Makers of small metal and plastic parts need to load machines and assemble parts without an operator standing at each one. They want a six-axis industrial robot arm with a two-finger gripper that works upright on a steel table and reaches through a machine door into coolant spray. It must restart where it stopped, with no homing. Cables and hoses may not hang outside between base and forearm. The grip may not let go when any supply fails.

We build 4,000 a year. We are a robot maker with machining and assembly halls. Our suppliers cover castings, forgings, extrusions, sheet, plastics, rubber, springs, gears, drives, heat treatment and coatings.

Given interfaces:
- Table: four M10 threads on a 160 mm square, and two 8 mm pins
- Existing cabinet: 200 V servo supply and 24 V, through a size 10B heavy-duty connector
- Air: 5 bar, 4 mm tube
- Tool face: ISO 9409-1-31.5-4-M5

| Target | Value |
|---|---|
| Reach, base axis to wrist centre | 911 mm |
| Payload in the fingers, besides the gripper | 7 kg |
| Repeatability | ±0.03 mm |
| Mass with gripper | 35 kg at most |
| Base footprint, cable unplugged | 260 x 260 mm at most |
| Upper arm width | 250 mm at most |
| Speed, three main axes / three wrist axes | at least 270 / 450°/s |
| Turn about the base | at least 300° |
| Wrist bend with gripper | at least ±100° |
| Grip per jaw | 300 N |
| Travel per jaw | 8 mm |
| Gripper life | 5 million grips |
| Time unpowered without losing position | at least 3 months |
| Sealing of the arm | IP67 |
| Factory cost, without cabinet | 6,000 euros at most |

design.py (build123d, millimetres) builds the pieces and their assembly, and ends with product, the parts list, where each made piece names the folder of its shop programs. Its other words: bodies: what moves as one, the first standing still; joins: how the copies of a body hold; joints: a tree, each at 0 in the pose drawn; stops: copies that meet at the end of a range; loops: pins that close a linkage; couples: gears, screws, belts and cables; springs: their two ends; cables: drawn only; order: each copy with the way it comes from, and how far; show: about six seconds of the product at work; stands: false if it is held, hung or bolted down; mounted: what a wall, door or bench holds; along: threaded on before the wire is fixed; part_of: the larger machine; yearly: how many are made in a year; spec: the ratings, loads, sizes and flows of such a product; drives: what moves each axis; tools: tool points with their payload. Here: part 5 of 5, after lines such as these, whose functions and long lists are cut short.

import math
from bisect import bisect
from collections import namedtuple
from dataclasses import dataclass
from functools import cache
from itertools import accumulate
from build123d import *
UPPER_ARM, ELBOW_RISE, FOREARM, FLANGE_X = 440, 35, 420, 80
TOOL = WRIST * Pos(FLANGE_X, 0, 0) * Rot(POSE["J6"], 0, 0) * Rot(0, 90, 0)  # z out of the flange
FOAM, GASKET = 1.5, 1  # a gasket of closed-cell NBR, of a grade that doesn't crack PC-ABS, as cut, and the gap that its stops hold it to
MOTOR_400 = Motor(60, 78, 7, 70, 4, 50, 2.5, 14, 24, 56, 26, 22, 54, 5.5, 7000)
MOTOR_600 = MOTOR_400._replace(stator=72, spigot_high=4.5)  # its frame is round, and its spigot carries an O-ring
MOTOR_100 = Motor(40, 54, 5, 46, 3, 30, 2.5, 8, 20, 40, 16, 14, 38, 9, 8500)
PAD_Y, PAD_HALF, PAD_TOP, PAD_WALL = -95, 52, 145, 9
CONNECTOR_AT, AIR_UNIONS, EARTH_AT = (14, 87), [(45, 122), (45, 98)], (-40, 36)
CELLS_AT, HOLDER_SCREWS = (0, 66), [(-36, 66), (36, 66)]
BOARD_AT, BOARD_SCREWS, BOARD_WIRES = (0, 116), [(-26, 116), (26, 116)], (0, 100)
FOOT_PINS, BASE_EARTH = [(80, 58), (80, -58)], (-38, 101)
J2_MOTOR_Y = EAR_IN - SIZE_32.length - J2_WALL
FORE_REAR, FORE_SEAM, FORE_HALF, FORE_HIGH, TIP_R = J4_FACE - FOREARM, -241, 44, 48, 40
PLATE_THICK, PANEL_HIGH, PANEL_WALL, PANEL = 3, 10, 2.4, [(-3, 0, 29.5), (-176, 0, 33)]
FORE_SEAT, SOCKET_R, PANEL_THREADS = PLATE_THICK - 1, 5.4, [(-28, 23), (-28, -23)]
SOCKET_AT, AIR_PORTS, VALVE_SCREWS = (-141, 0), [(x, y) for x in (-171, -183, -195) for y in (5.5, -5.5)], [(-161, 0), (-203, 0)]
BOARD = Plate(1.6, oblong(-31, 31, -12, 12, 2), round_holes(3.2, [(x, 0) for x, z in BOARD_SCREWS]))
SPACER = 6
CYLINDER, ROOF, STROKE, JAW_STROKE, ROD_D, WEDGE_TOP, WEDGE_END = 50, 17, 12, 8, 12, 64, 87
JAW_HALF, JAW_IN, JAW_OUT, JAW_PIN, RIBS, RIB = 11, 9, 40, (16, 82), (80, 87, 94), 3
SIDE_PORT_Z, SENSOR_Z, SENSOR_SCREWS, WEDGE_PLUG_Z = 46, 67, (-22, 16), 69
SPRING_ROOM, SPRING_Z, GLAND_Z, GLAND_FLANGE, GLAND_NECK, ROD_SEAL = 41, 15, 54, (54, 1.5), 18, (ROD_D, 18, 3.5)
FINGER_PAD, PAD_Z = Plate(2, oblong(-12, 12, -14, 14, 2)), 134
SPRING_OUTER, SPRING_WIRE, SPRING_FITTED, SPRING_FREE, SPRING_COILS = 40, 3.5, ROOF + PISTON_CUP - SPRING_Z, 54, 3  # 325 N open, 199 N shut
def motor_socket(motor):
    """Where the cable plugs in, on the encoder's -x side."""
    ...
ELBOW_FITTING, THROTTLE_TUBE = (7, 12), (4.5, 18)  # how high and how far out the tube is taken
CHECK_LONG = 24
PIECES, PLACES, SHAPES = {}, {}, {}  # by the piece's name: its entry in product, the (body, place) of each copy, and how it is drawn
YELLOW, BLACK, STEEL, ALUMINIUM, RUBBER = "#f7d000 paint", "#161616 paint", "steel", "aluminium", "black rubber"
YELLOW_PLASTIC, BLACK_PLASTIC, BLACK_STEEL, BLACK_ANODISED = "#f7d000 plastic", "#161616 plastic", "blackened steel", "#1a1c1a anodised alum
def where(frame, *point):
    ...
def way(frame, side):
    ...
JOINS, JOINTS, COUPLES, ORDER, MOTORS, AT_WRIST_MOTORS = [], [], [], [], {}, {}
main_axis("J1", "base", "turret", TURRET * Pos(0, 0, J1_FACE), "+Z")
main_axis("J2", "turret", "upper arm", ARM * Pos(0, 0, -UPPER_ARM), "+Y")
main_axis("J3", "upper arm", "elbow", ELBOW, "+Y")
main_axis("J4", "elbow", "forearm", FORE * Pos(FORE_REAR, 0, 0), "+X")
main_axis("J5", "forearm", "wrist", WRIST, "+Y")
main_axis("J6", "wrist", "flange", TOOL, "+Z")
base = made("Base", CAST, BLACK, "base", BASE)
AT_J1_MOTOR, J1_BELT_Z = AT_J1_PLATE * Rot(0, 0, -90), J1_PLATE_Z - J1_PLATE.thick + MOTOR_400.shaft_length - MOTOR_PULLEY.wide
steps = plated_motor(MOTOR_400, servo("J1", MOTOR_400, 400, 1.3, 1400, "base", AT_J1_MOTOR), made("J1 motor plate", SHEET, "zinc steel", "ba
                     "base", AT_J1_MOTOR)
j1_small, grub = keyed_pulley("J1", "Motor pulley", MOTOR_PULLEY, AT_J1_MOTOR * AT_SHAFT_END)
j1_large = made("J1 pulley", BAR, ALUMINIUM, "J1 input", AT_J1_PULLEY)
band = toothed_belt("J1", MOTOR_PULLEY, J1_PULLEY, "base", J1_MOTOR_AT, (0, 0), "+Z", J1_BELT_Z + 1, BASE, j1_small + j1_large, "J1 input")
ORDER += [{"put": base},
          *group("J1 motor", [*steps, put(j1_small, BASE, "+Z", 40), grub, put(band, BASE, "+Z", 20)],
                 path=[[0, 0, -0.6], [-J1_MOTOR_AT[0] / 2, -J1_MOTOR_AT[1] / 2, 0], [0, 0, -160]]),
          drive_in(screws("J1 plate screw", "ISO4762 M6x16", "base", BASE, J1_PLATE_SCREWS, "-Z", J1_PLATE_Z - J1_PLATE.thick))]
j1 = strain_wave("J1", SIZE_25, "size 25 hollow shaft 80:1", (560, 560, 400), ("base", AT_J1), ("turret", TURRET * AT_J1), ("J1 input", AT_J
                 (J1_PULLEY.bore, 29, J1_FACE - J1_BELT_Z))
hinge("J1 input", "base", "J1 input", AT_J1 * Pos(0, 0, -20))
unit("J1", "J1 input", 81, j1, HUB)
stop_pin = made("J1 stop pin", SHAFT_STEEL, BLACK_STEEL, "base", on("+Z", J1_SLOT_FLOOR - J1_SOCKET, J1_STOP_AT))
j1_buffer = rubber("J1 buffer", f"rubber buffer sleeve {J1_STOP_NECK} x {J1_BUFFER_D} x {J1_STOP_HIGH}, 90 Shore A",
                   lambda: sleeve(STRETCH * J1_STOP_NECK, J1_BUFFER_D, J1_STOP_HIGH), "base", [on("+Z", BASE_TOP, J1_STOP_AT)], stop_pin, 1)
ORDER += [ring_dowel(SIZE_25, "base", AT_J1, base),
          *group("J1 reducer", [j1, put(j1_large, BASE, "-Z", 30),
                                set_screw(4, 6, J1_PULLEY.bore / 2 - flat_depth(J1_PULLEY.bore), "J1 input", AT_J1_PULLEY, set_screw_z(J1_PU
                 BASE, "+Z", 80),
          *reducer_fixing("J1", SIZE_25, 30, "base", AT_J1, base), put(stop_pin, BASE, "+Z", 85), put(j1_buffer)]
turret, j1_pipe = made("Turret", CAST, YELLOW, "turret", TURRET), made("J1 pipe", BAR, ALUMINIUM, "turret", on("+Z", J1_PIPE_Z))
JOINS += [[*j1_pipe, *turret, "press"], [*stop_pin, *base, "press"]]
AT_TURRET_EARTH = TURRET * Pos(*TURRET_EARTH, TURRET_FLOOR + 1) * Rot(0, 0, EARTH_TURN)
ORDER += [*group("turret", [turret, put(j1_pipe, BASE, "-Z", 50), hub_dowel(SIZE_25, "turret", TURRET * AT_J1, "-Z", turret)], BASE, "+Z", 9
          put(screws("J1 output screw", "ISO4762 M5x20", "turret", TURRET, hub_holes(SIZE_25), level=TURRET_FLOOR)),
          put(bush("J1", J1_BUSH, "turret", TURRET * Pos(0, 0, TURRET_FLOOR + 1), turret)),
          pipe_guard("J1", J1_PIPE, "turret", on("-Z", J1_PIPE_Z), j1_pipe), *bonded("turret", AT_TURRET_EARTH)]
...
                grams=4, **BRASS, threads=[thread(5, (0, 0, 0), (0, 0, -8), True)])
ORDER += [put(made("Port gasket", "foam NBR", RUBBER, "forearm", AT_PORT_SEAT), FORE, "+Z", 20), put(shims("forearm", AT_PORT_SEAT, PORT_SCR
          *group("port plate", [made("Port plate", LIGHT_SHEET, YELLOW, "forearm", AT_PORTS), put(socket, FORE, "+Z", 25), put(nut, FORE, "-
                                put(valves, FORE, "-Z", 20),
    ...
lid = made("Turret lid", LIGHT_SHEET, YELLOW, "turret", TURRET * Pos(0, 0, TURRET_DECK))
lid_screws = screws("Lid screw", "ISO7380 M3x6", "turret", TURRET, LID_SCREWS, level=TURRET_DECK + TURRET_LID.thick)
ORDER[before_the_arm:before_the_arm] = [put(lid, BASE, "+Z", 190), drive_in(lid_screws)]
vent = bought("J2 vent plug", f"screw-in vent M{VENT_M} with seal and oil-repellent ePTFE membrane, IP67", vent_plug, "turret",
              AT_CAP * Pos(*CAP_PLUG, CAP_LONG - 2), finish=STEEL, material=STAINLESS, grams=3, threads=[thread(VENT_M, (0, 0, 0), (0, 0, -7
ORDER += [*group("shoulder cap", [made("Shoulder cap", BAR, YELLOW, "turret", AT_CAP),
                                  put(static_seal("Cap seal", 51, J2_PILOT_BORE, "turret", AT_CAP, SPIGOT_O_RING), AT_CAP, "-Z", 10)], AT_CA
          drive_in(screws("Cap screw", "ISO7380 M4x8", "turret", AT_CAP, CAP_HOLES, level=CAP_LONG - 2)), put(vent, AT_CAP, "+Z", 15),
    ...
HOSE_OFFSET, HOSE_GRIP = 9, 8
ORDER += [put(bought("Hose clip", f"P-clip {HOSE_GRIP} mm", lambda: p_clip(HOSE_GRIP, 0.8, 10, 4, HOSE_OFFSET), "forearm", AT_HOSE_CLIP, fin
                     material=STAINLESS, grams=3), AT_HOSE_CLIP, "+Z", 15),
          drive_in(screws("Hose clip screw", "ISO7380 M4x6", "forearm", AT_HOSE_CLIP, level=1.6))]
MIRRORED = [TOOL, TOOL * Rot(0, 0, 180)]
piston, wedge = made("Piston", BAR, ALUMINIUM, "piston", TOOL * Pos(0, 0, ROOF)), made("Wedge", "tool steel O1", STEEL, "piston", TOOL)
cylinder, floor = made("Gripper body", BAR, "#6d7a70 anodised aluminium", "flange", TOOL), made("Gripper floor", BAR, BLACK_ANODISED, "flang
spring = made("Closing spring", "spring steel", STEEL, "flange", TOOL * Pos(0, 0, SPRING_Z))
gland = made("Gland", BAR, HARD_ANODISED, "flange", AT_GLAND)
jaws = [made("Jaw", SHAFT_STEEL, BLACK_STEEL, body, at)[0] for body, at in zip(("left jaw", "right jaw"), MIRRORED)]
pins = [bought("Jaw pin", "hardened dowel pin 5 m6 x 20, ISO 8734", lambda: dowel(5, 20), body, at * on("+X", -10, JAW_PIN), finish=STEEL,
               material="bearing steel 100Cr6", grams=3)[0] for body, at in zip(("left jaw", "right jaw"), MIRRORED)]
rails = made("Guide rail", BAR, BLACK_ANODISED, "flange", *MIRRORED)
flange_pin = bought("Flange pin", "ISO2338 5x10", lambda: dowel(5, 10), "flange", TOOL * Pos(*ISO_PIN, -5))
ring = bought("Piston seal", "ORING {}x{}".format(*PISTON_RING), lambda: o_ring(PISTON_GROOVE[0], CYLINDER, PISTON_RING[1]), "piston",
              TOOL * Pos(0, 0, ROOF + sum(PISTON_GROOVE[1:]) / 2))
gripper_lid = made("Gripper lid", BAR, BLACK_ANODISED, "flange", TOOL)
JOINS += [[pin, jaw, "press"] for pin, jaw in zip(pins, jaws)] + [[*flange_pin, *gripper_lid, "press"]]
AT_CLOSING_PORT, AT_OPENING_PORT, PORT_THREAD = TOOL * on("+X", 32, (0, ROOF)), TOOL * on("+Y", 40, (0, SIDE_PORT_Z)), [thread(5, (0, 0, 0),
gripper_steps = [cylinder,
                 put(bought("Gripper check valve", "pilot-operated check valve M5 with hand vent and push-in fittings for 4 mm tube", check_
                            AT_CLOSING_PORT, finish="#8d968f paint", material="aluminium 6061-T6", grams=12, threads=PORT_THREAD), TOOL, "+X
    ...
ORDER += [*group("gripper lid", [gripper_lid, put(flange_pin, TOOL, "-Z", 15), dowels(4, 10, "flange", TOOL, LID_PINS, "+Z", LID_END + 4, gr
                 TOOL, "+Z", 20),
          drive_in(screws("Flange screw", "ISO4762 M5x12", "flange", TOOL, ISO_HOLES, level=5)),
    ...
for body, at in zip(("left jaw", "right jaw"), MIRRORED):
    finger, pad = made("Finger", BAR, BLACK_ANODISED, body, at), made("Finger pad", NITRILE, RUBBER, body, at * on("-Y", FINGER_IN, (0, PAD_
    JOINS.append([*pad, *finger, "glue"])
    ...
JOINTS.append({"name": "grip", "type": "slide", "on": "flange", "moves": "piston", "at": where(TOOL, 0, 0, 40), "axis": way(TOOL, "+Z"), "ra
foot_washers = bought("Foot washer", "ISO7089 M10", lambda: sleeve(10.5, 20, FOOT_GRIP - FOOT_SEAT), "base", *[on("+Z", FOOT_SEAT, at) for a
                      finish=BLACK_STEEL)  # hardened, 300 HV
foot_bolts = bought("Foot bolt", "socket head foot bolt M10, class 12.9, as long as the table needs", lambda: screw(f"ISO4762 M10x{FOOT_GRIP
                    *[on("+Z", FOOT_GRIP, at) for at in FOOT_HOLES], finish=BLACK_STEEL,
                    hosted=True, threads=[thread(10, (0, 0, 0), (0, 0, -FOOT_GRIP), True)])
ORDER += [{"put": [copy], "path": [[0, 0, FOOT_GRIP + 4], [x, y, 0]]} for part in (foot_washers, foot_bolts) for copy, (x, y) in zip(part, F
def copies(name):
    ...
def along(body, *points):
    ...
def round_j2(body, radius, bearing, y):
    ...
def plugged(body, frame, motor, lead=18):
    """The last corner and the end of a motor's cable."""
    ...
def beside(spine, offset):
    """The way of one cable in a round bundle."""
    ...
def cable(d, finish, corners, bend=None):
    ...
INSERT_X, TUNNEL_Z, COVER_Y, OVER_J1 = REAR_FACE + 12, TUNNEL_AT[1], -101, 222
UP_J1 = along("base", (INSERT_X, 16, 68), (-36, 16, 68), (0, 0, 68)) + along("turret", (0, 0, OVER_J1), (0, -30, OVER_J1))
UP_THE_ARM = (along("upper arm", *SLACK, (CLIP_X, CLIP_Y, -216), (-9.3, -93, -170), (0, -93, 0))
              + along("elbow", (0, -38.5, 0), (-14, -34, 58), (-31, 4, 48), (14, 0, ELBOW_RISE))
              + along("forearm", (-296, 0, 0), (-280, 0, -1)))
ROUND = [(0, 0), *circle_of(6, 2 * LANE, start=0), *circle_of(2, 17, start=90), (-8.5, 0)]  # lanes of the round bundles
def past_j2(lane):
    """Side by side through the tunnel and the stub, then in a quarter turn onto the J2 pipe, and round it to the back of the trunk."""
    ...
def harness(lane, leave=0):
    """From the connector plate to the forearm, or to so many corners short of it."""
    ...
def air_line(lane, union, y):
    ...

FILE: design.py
def board_leads(x, *corners):
    return [cable(1.2, finish, along("base", *[(x + way * 1.25 + dx, y, z + way * dz) for dx, y, z, dz in corners]))
            for way, finish in ((-1, "#c01818 plastic"), (1, BLACK_PLASTIC))]


def gripper_hose(k, fitting, side):
    """From a port over the forearm's right side to the clip, then in a free loop that is long enough to wind once round the gripper"""
    (x, y), z, clip_y, lane = GRIP_PORTS[k], PORT_TOP + ELBOW_FITTING[0], -FORE_HALF - GASKET - PANEL_HIGH - 0.8 - HOSE_GRIP / 2, 4 * k - 2
    clip_x, clip_z = PANEL_THREADS[1][0], PANEL_THREADS[1][1] + HOSE_OFFSET - lane
    return cable(4, "clear", along("forearm", (x, y - ELBOW_FITTING[1], z), (x, clip_y, z), (x, clip_y, clip_z), (clip_x + 34, clip_y, clip_z))
                 + along("wrist", *[(FLANGE_X + z, y + lane, -x) for x, y, z in HOSE_LOOP])
                 + [("flange", fitting.position + way(fitting, side) * reach) for reach in (32, 0)], 25)


def earth_lead(corners, body, terminal):
    return cable(2.5, "#9ac020 plastic", corners + [(body, where(terminal, x, 0, 2.8)) for x in (24, 14)])


J2_PLUG_Y, HOSE_LOOP = J2_MOTOR_Y + motor_socket(MOTOR_600)[2], [(60, -60, -30), (170, -120, 20), (150, -100, 110), (85, -30, 90)]
BOARD_FACE, BOARD_PLUGS, PLUG_Z = PAD_Y - SPACER - BOARD.thick, (-15, 15), BOARD_AT[1] - 5
CABLES = [
    cable(5, RUBBER, along("base", (INSERT_X, 26, 59), (-60, 28, 56)) + plugged("base", AT_J1_MOTOR, MOTOR_400, 26)),
    cable(5, RUBBER, beside(UP_J1, ROUND[8])[:-1] + along("turret", (-17, -62, TUNNEL_Z), (-17, COVER_Y + 3, TUNNEL_Z), (-17, -97, 249), (32, -86, 249),
                                                          (32, -85, 282), (-13, -93, 282))
          + round_j2("turret", 45, 160, J2_PLUG_Y + 1) + round_j2("upper arm", 45, 126, J2_PLUG_Y) + plugged("upper arm", AT_J2_MOTOR, MOTOR_600, 21)),
    cable(5, RUBBER, beside(UP_J1, ROUND[7])[:-1] + past_j2(7) + beside(UP_THE_ARM, ROUND[7])[:5] + plugged("upper arm", AT_J3_MOTOR, MOTOR_400, 22)),
    cable(4.5, RUBBER, harness(6, 4) + along("elbow", (-6, -30, 58)) + plugged("elbow", AT_J4_MOTOR, MOTOR_100, 36)),
    cable(4.5, RUBBER, harness(5) + plugged("forearm", AT_WRIST_MOTORS["J5"], MOTOR_100, 35)),
    cable(4.5, RUBBER, harness(4) + along("forearm", (-220, 6, -36), (-150, 8, -36)) + plugged("forearm", AT_WRIST_MOTORS["J6"], MOTOR_100)),
    cable(4, "grey plastic", harness(3) + along("forearm", (-220, -2, -30), (SOCKET_AT[0], 0, -30), (*SOCKET_AT, PORT_TOP - 16))),
    cable(4, "grey plastic", harness(2) + along("forearm", (-235, -8, 35), (-207, -8, 35))),
    air_line(1, AIR_UNIONS[0], 8),
    air_line(0, AIR_UNIONS[1], 0),
    gripper_hose(0, AT_CLOSING_PORT * Pos(0, 0, CHECK_LONG), "+Z"),
    gripper_hose(1, AT_OPENING_PORT * Pos(THROTTLE_TUBE[1], 0, THROTTLE_TUBE[0]), "+X"),
    *board_leads(BOARD_PLUGS[0], (0, -116, CELLS_AT[1] + 29, 0), (0, -116, PLUG_Z, 0), (0, BOARD_FACE, PLUG_Z, 0)),
    *board_leads(BOARD_PLUGS[1], (0, BOARD_FACE, PLUG_Z, 0), (0, -116, PLUG_Z, 0), (0, -116, BOARD_WIRES[1], 0), (10, 24, BOARD_WIRES[1], 0.8),
                 (-50, 24, BOARD_WIRES[1], 0.8), (INSERT_X - BOARD_PLUGS[1], 22, BOARD_WIRES[1], 0.8)),
    earth_lead(along("base", (INSERT_X, 4, 62), (-80, 4, 62), (-80, 4, 40)), "base", AT_EARTH_STUD),
    earth_lead(along("base", (INSERT_X, 10, 104), (-16, 10, 104), (-14, -70, BASE_EARTH[1])), "base", AT_BASE_EARTH),
    earth_lead(beside(UP_J1, ROUND[9])[:4] + [("turret", where(AT_TURRET_EARTH, 24, 0, 21))], "turret", AT_TURRET_EARTH),
    cable(4, "clear", along("flange", *[(32 + ELBOW_FITTING[0], -ELBOW_FITTING[1] - out, z)
                                        for out, z in ((0, ROOF), (15, ROOF), (15, SIDE_PORT_Z), (0, SIDE_PORT_Z))])),
]


if __name__ == "__main__":
    assembly = Compound(children=[
        *copies("Base"),  # Base
        *copies("Servo 400 W stator"),  # Servo 400 W stator
        *copies("Servo 400 W rotor"),  # Servo 400 W rotor
        *copies("Servo 400 W brake"),  # Servo 400 W brake
        *copies("Servo 400 W encoder"),  # Servo 400 W encoder
        *copies("J1 motor plate"),  # J1 motor plate
        *copies("Motor screw M4"),  # Motor screw M4
        *copies("Motor pulley"),  # Motor pulley
        *copies("Set screw M4x6"),  # Set screw M4x6
        *copies("J1 pulley"),  # J1 pulley
        *copies("J1 belt"),  # J1 belt
        *copies("J1 plate screw"),  # J1 plate screw
        *copies("J1 flexspline ring"),  # J1 flexspline ring
        *copies("J1 circular spline hub"),  # J1 circular spline hub
        *copies("J1 wave generator"),  # J1 wave generator
        *copies("J1 stop pin"),  # J1 stop pin
        *copies("J1 buffer"),  # J1 buffer
        *copies("Dowel 5x12"),  # Dowel 5x12
        *copies("J1 ring screw"),  # J1 ring screw
        *copies("J1 oil seal"),  # J1 oil seal
        *copies("Turret"),  # Turret
        *copies("J1 pipe"),  # J1 pipe
        *copies("J1 output screw"),  # J1 output screw
        *copies("J1 cable bush"),  # J1 cable bush
        *copies("J1 pipe guard"),  # J1 pipe guard
        *copies("Earth washer"),  # Earth washer
        *copies("Earth terminal"),  # Earth terminal
        *copies("Bonding screw"),  # Bonding screw
        *copies("Cable pad"),  # Cable pad
        *copies("Upper arm"),  # Upper arm
        *copies("J2 circular spline ring"),  # J2 circular spline ring
        *copies("J2 flexspline hub"),  # J2 flexspline hub
        *copies("J2 wave generator"),  # J2 wave generator
        *copies("Bearing 6816 outer ring"),  # Bearing 6816 outer ring
        *copies("Bearing 6816 inner ring"),  # Bearing 6816 inner ring
        *copies("J2 right seal"),  # J2 right seal
        *copies("J2 pilot"),  # J2 pilot
        *copies("J2 stub"),  # J2 stub
        *copies("J2 buffer"),  # J2 buffer
        *copies("J2 ring screw"),  # J2 ring screw
        *copies("J2 oil seal"),  # J2 oil seal
        *copies("Oil drain plug"),  # Oil drain plug
        *copies("Pull dowel 6x16"),  # Pull dowel 6x16
        *copies("J2 output screw"),  # J2 output screw
        *copies("Servo 600 W stator"),  # Servo 600 W stator
        *copies("Servo 600 W rotor"),  # Servo 600 W rotor
        *copies("Servo 600 W brake"),  # Servo 600 W brake
        *copies("Servo 600 W encoder"),  # Servo 600 W encoder
        *copies("J2 motor screw"),  # J2 motor screw
        *copies("J2 wave screw"),  # J2 wave screw
        *copies("J2 stub seal"),  # J2 stub seal
        *copies("J2 stub screw"),  # J2 stub screw
        *copies("J2 motor seal"),  # J2 motor seal
        *copies("J2 pilot seal"),  # J2 pilot seal
        *copies("J2 cable bush"),  # J2 cable bush
        *copies("J2 pipe"),  # J2 pipe
        *copies("J2 pipe screw"),  # J2 pipe screw
        *copies("Elbow housing"),  # Elbow housing
        *copies("Servo 100 W stator"),  # Servo 100 W stator
        *copies("Servo 100 W rotor"),  # Servo 100 W rotor
        *copies("Servo 100 W brake"),  # Servo 100 W brake
        *copies("Servo 100 W encoder"),  # Servo 100 W encoder
        *copies("J4 pinion"),  # J4 pinion
        *copies("J4 flexspline ring"),  # J4 flexspline ring
        *copies("J4 circular spline hub"),  # J4 circular spline hub
        *copies("J4 wave generator"),  # J4 wave generator
        *copies("J4 gear"),  # J4 gear
        *copies("J3 stop bolt"),  # J3 stop bolt
        *copies("J3 buffer"),  # J3 buffer
        *copies("J4 pipe seal"),  # J4 pipe seal
        *copies("Set screw M3x4"),  # Set screw M3x4
        *copies("J4 motor screw"),  # J4 motor screw
        *copies("Dowel 4x10"),  # Dowel 4x10
        *copies("J4 ring screw"),  # J4 ring screw
        *copies("J4 oil seal"),  # J4 oil seal
        *copies("Grease plug"),  # Grease plug
        *copies("J3 circular spline ring"),  # J3 circular spline ring
        *copies("J3 flexspline hub"),  # J3 flexspline hub
        *copies("J3 wave generator"),  # J3 wave generator
        *copies("J3 right seal"),  # J3 right seal
        *copies("J3 ring screw"),  # J3 ring screw
        *copies("J3 oil seal"),  # J3 oil seal
        *copies("Bearing 6808 outer ring"),  # Bearing 6808 outer ring
        *copies("Bearing 6808 inner ring"),  # Bearing 6808 inner ring
        *copies("J3 carrier"),  # J3 carrier
        *copies("J3 shaft"),  # J3 shaft
        *copies("Bearing 6901 outer ring"),  # Bearing 6901 outer ring
        *copies("Bearing 6901 inner ring"),  # Bearing 6901 inner ring
        *copies("Shaft seal 12"),  # Shaft seal 12
        *copies("E-clip 9"),  # E-clip 9
        *copies("J3 motor plate"),  # J3 motor plate
        *copies("J3 pulley"),  # J3 pulley
        *copies("J3 stub"),  # J3 stub
        *copies("J3 belt"),  # J3 belt
        *copies("J3 end washer"),  # J3 end washer
        *copies("Harness clip"),  # Harness clip
        *copies("Trunk clip"),  # Trunk clip
        *copies("Trunk clip screw"),  # Trunk clip screw
        *copies("Key 5x5x10"),  # Key 5x5x10
        *copies("J3 output screw"),  # J3 output screw
        *copies("J3 plate screw"),  # J3 plate screw
        *copies("J3 wave screw"),  # J3 wave screw
        *copies("J3 stub seal"),  # J3 stub seal
        *copies("J3 stub screw"),  # J3 stub screw
        *copies("J3 cable bush"),  # J3 cable bush
        *copies("Harness clip screw"),  # Harness clip screw
        *copies("Forearm"),  # Forearm
        *copies("J4 pipe"),  # J4 pipe
        *copies("Driver hole plug"),  # Driver hole plug
        *copies("J4 output screw"),  # J4 output screw
        *copies("J4 pipe guard"),  # J4 pipe guard
        *copies("J4 cable bush"),  # J4 cable bush
        *copies("Wrist housing"),  # Wrist housing
        *copies("Mitre gear"),  # Mitre gear
        *copies("Key 2x2x8"),  # Key 2x2x8
        *copies("Set screw M3x3"),  # Set screw M3x3
        *copies("J6 circular spline ring"),  # J6 circular spline ring
        *copies("J6 flexspline hub"),  # J6 flexspline hub
        *copies("J6 wave generator"),  # J6 wave generator
        *copies("J6 shaft"),  # J6 shaft
        *copies("Tool flange"),  # Tool flange
        *copies("Bearing 6900 outer ring"),  # Bearing 6900 outer ring
        *copies("Bearing 6900 inner ring"),  # Bearing 6900 inner ring
        *copies("Seal cover"),  # Seal cover
        *copies("J6 oil seal"),  # J6 oil seal
        *copies("Dowel 3x8"),  # Dowel 3x8
        *copies("J6 wave screw"),  # J6 wave screw
        *copies("J6 output screw"),  # J6 output screw
        *copies("J6 ring screw"),  # J6 ring screw
        *copies("J5 circular spline ring"),  # J5 circular spline ring
        *copies("J5 flexspline hub"),  # J5 flexspline hub
        *copies("J5 wave generator"),  # J5 wave generator
        *copies("J5 ring screw"),  # J5 ring screw
        *copies("J5 oil seal"),  # J5 oil seal
        *copies("J5 carrier"),  # J5 carrier
        *copies("J5 pulley shaft"),  # J5 pulley shaft
        *copies("Bearing 6800 outer ring"),  # Bearing 6800 outer ring
        *copies("Bearing 6800 inner ring"),  # Bearing 6800 inner ring
        *copies("Shaft seal 10"),  # Shaft seal 10
        *copies("E-clip 8"),  # E-clip 8
        *copies("J5 output screw"),  # J5 output screw
        *copies("J5 wave screw"),  # J5 wave screw
        *copies("Wrist motor plate"),  # Wrist motor plate
        *copies("Motor screw M3"),  # Motor screw M3
        *copies("Wrist motor pulley"),  # Wrist motor pulley
        *copies("J5 belt"),  # J5 belt
        *copies("Wrist plate screw, thread lock"),  # Wrist plate screw, thread lock
        *copies("J6 carrier"),  # J6 carrier
        *copies("J6 pulley shaft"),  # J6 pulley shaft
        *copies("J5 right seal"),  # J5 right seal
        *copies("J6 carrier screw"),  # J6 carrier screw
        *copies("J6 carrier seal"),  # J6 carrier seal
        *copies("J6 belt"),  # J6 belt
        *copies("Robot connector"),  # Robot connector
        *copies("Air union"),  # Air union
        *copies("Air union nut"),  # Air union nut
        *copies("Earth screw"),  # Earth screw
        *copies("Earth nut"),  # Earth nut
        *copies("Cell holder"),  # Cell holder
        *copies("Cell holder cap"),  # Cell holder cap
        *copies("Backup cell"),  # Backup cell
        *copies("Connector gasket"),  # Connector gasket
        *copies("Gasket stop"),  # Gasket stop
        *copies("Connector plate"),  # Connector plate
        *copies("Connector screw"),  # Connector screw
        *copies("Connector plate screw"),  # Connector plate screw
        *copies("Holder screw"),  # Holder screw
        *copies("Cell cap screw"),  # Cell cap screw
        *copies("Board spacer"),  # Board spacer
        *copies("Backup board"),  # Backup board
        *copies("Board screw"),  # Board screw
        *copies("Battery gasket"),  # Battery gasket
        *copies("Battery cover"),  # Battery cover
        *copies("Compression limiter"),  # Compression limiter
        *copies("Battery cover screw"),  # Battery cover screw
        *copies("Bottom plate"),  # Bottom plate
        *copies("Bottom plate screw"),  # Bottom plate screw
        *copies("Tool socket"),  # Tool socket
        *copies("Socket nut"),  # Socket nut
        *copies("Valve block"),  # Valve block
        *copies("Air elbow"),  # Air elbow
        *copies("Port gasket"),  # Port gasket
        *copies("Port plate"),  # Port plate
        *copies("Valve screw"),  # Valve screw
        *copies("Air port plug"),  # Air port plug
        *copies("Port plate screw"),  # Port plate screw
        *copies("Turret lid"),  # Turret lid
        *copies("Lid screw"),  # Lid screw
        *copies("Shoulder cap"),  # Shoulder cap
        *copies("Cap screw"),  # Cap screw
        *copies("Cap seal"),  # Cap seal
        *copies("J2 vent plug"),  # J2 vent plug
        *copies("Turret gasket"),  # Turret gasket
        *copies("Turret cover"),  # Turret cover
        *copies("Turret cover screw"),  # Turret cover screw
        *copies("Arm gasket"),  # Arm gasket
        *copies("Arm cover"),  # Arm cover
        *copies("Arm cover screw"),  # Arm cover screw
        *copies("Elbow gasket"),  # Elbow gasket
        *copies("Elbow cover"),  # Elbow cover
        *copies("Elbow cover screw"),  # Elbow cover screw
        *copies("Forearm gasket"),  # Forearm gasket
        *copies("Forearm cover"),  # Forearm cover
        *copies("Forearm cover screw"),  # Forearm cover screw
        *copies("Link gasket"),  # Link gasket
        *copies("Link cover"),  # Link cover
        *copies("Link cover screw"),  # Link cover screw
        *copies("Plug screw"),  # Plug screw
        *copies("Eyebolt hole plug"),  # Eyebolt hole plug
        *copies("Hose clip"),  # Hose clip
        *copies("Hose clip screw"),  # Hose clip screw
        *copies("Piston"),  # Piston
        *copies("Wedge"),  # Wedge
        *copies("Gripper body"),  # Gripper body
        *copies("Gripper floor"),  # Gripper floor
        *copies("Closing spring"),  # Closing spring
        *copies("Gland"),  # Gland
        *copies("Jaw"),  # Jaw
        *copies("Jaw pin"),  # Jaw pin
        *copies("Guide rail"),  # Guide rail
        *copies("Flange pin"),  # Flange pin
        *copies("Piston seal"),  # Piston seal
        *copies("Gripper lid"),  # Gripper lid
        *copies("Gripper check valve"),  # Gripper check valve
        *copies("Pilot elbow"),  # Pilot elbow
        *copies("Exhaust throttle"),  # Exhaust throttle
        *copies("Gland seal"),  # Gland seal
        *copies("Rod seal"),  # Rod seal
        *copies("Dowel 4x30"),  # Dowel 4x30
        *copies("Floor screw"),  # Floor screw
        *copies("Wedge screw"),  # Wedge screw
        *copies("Rail screw"),  # Rail screw
        *copies("Flange screw"),  # Flange screw
        *copies("Tie screw"),  # Tie screw
        *copies("Sensor bracket"),  # Sensor bracket
        *copies("Sensor screw"),  # Sensor screw
        *copies("Finger"),  # Finger
        *copies("Finger pad"),  # Finger pad
        *copies("Finger screw"),  # Finger screw
        *copies("Foot bolt"),  # Foot bolt
        *copies("Foot washer"),  # Foot washer
    ])

BODIES = {}

for name, places in PLACES.items():
    for number, (body, place) in enumerate(places, 1):
        BODIES.setdefault(body, []).append(f"{name}-{number}")


def drive(axis, rated, peak, speed, **more):
    return {"joint": axis, "by": MOTORS[axis][:2], "rated": rated, "peak": peak, "speed": speed, "brake": True, **more}


product = {
    "name": "Six-axis industrial robot arm with gripper",
    "yearly": 4000,
    "pieces": PIECES,
    "bodies": BODIES,
    "joins": JOINS,
    "joints": JOINTS,
    "couples": COUPLES,
    "loops": [{"type": "slot", "between": ["piston", body], "at": where(at, 0, *JAW_PIN), "axis": way(at, "+X"),
               "along": (where(at, 0, JAW_STROKE, STROKE) - at.position).normalized()} for body, at in zip(("left jaw", "right jaw"), MIRRORED)],
    "stops": [{"joint": "grip", "at": 0, "between": piston + cylinder}, {"joint": "grip", "at": STROKE, "between": piston + gland}],
    "springs": [{"copy": spring[0], "from": ["flange", where(TOOL, 0, 0, SPRING_Z)], "to": ["piston", where(TOOL, 0, 0, SPRING_Z + SPRING_FITTED)]}],
    # Overall ratios 100, 120, 100, 85, 81 and 50; motors of 1.3, 1.9, 1.3 and three of 0.32 N m. Rated is at most the motor's torque times the ratio
    # and 0.8, and at most the reducer's permitted mean torque; on J6 it is the moment allowed at the flange, of which 9 N m may be the mean.
    # Peak is within the reducer's limit for starting and stopping. The cylinder is rated at 5 bar, and at 6 bar for its peak.
    # With the arm stretched out and the payload in the fingers the brakes of J2 and J3 hold 300 and 130 N m, 1.8 times their load.
    "drives": [drive("J1", 82, 178, 370), drive("J2", 182, 300, 310), drive("J3", 100, 150, 410), drive("J4", 20, 44, 550), drive("J5", 19, 29, 545),
               drive("J6", 9.4, 23, 1000, **{"with": "J5"}),
               {"joint": "grip", "by": cylinder + piston, "rated": 950, "peak": 1100, "speed": 50}],
    # With this gripper on, the controller keeps J5 within 115 degrees. On a pedestal it keeps J2 under 142 while the arm is over the connector.
    "tools": [{"on": flange[0], "at": where(TOOL, 0, 0, PAD_Z), "payload_kg": 7}],
    # Supply: the controller's cabinet feeds and fuses all rails through the robot connector, and its stop button opens the motor and brake rails.
    #   200 V three-phase from six servo amplifiers: 3.6 A rated and 11 A peak on J1 to J3 (0.5 mm2), 1.1 A and 3.3 A on J4 to J6 (0.2 mm2)
    #   24 V 2 A from the brake output, for six spring brakes; 5 V 1 A for six serial encoders; 24 V 0.5 A for valves and tool signals
    #   6 V from the four C cells, through the backup board's fuse and diode, keeps the encoders' counts while the controller is off
    #   The connector's power module takes the 18 phases. Its signal module takes six encoder pairs, their 5 V, 6 V and return, the brakes' common pair,
    #   the tool's 24 V pair and five inputs, the pressure switch's input, and six valve outputs: 31 poles.
    # Cables 1 to 6: phases, earth, brake pair and encoder pairs of J1 to J6, each from its amplifier to the keyed plug on its motor.
    # Cable 7: tool socket, to the controller's robot inputs and outputs. Cable 8: valve block, from its robot outputs, and the
    # block's pressure switch, to a robot input. The controller stops the arm if it opens while the jaws are shut.
    # Tube 9: 5 bar air from the lower union to the valve block. Tube 10: its exhaust, back out through the upper union.
    # Hoses 11 and 12: from the first valve to the gripper's cylinder, to shut the jaws and to open them.
    # Leads 13 and 14: cells to backup board. Leads 15 and 16: backup board to the encoders' battery pins in the connector.
    # Leads 17 to 19: protective earth, 1.5 mm2, from the connector's earth contact to the earth screw, the base and the turret.
    # Tube 20: from the opening side of the gripper's cylinder to the pilot of its check valve.
    "cables": CABLES,
    "order": ORDER,  # the harness is drawn in before its bushes, pads and clip go round it, which the steps leave out
    "show": [{"move": {"J1": 45, "J2": 22, "J3": -8, "J5": -14, "J6": 45}, "seconds": 1.3}, {"move": {"grip": STROKE}, "seconds": 0.4},
             {"move": {"J2": -15, "J3": -20, "J5": 0}, "seconds": 0.9},
             {"move": {"J1": -45, "J4": 90, "J5": 20, "J6": -90}, "seconds": 1.3},
             {"move": {"J2": 22, "J3": -8, "J4": 0, "J5": -14, "J6": -45}, "seconds": 1.1}, {"move": {"grip": 0}, "seconds": 0.4},
             {"move": {"J1": 0, "J2": 0, "J3": 0, "J5": 0, "J6": 0}, "seconds": 1.1}],
    "stands": False,
    "mounted": base,
    "part_of": "robot cell with a steel table",
    # 27 kg for the arm, and an estimated 1.5 kg for the gripper. IP67 holds for the arm; the gripper's jaw guides are open
    "spec": {"grams": 28500, "volts": 200, "watts": 500, "ip": 67,
             "work": [{"drive": "grip", "by": "fluid", "out": "left jaw", "travel": JAW_STROKE, "newtons": 300, "rated": 950}],
             "flows": [{"of": "air", "bar": 5, "in": where(AT_CLOSING_PORT, 0, 0, CHECK_LONG - 2), "out": where(TOOL, 0, 0, ROOF + 3), "open": {"grip": STROKE}, "bore": 2},
                       {"of": "air", "bar": 5, "in": where(AT_OPENING_PORT, THROTTLE_TUBE[1] - 2, 0, THROTTLE_TUBE[0]),
                        "out": where(TOOL, 0, 18, SIDE_PORT_Z + 2), "open": {"grip": 0}, "bore": 2}]},
}
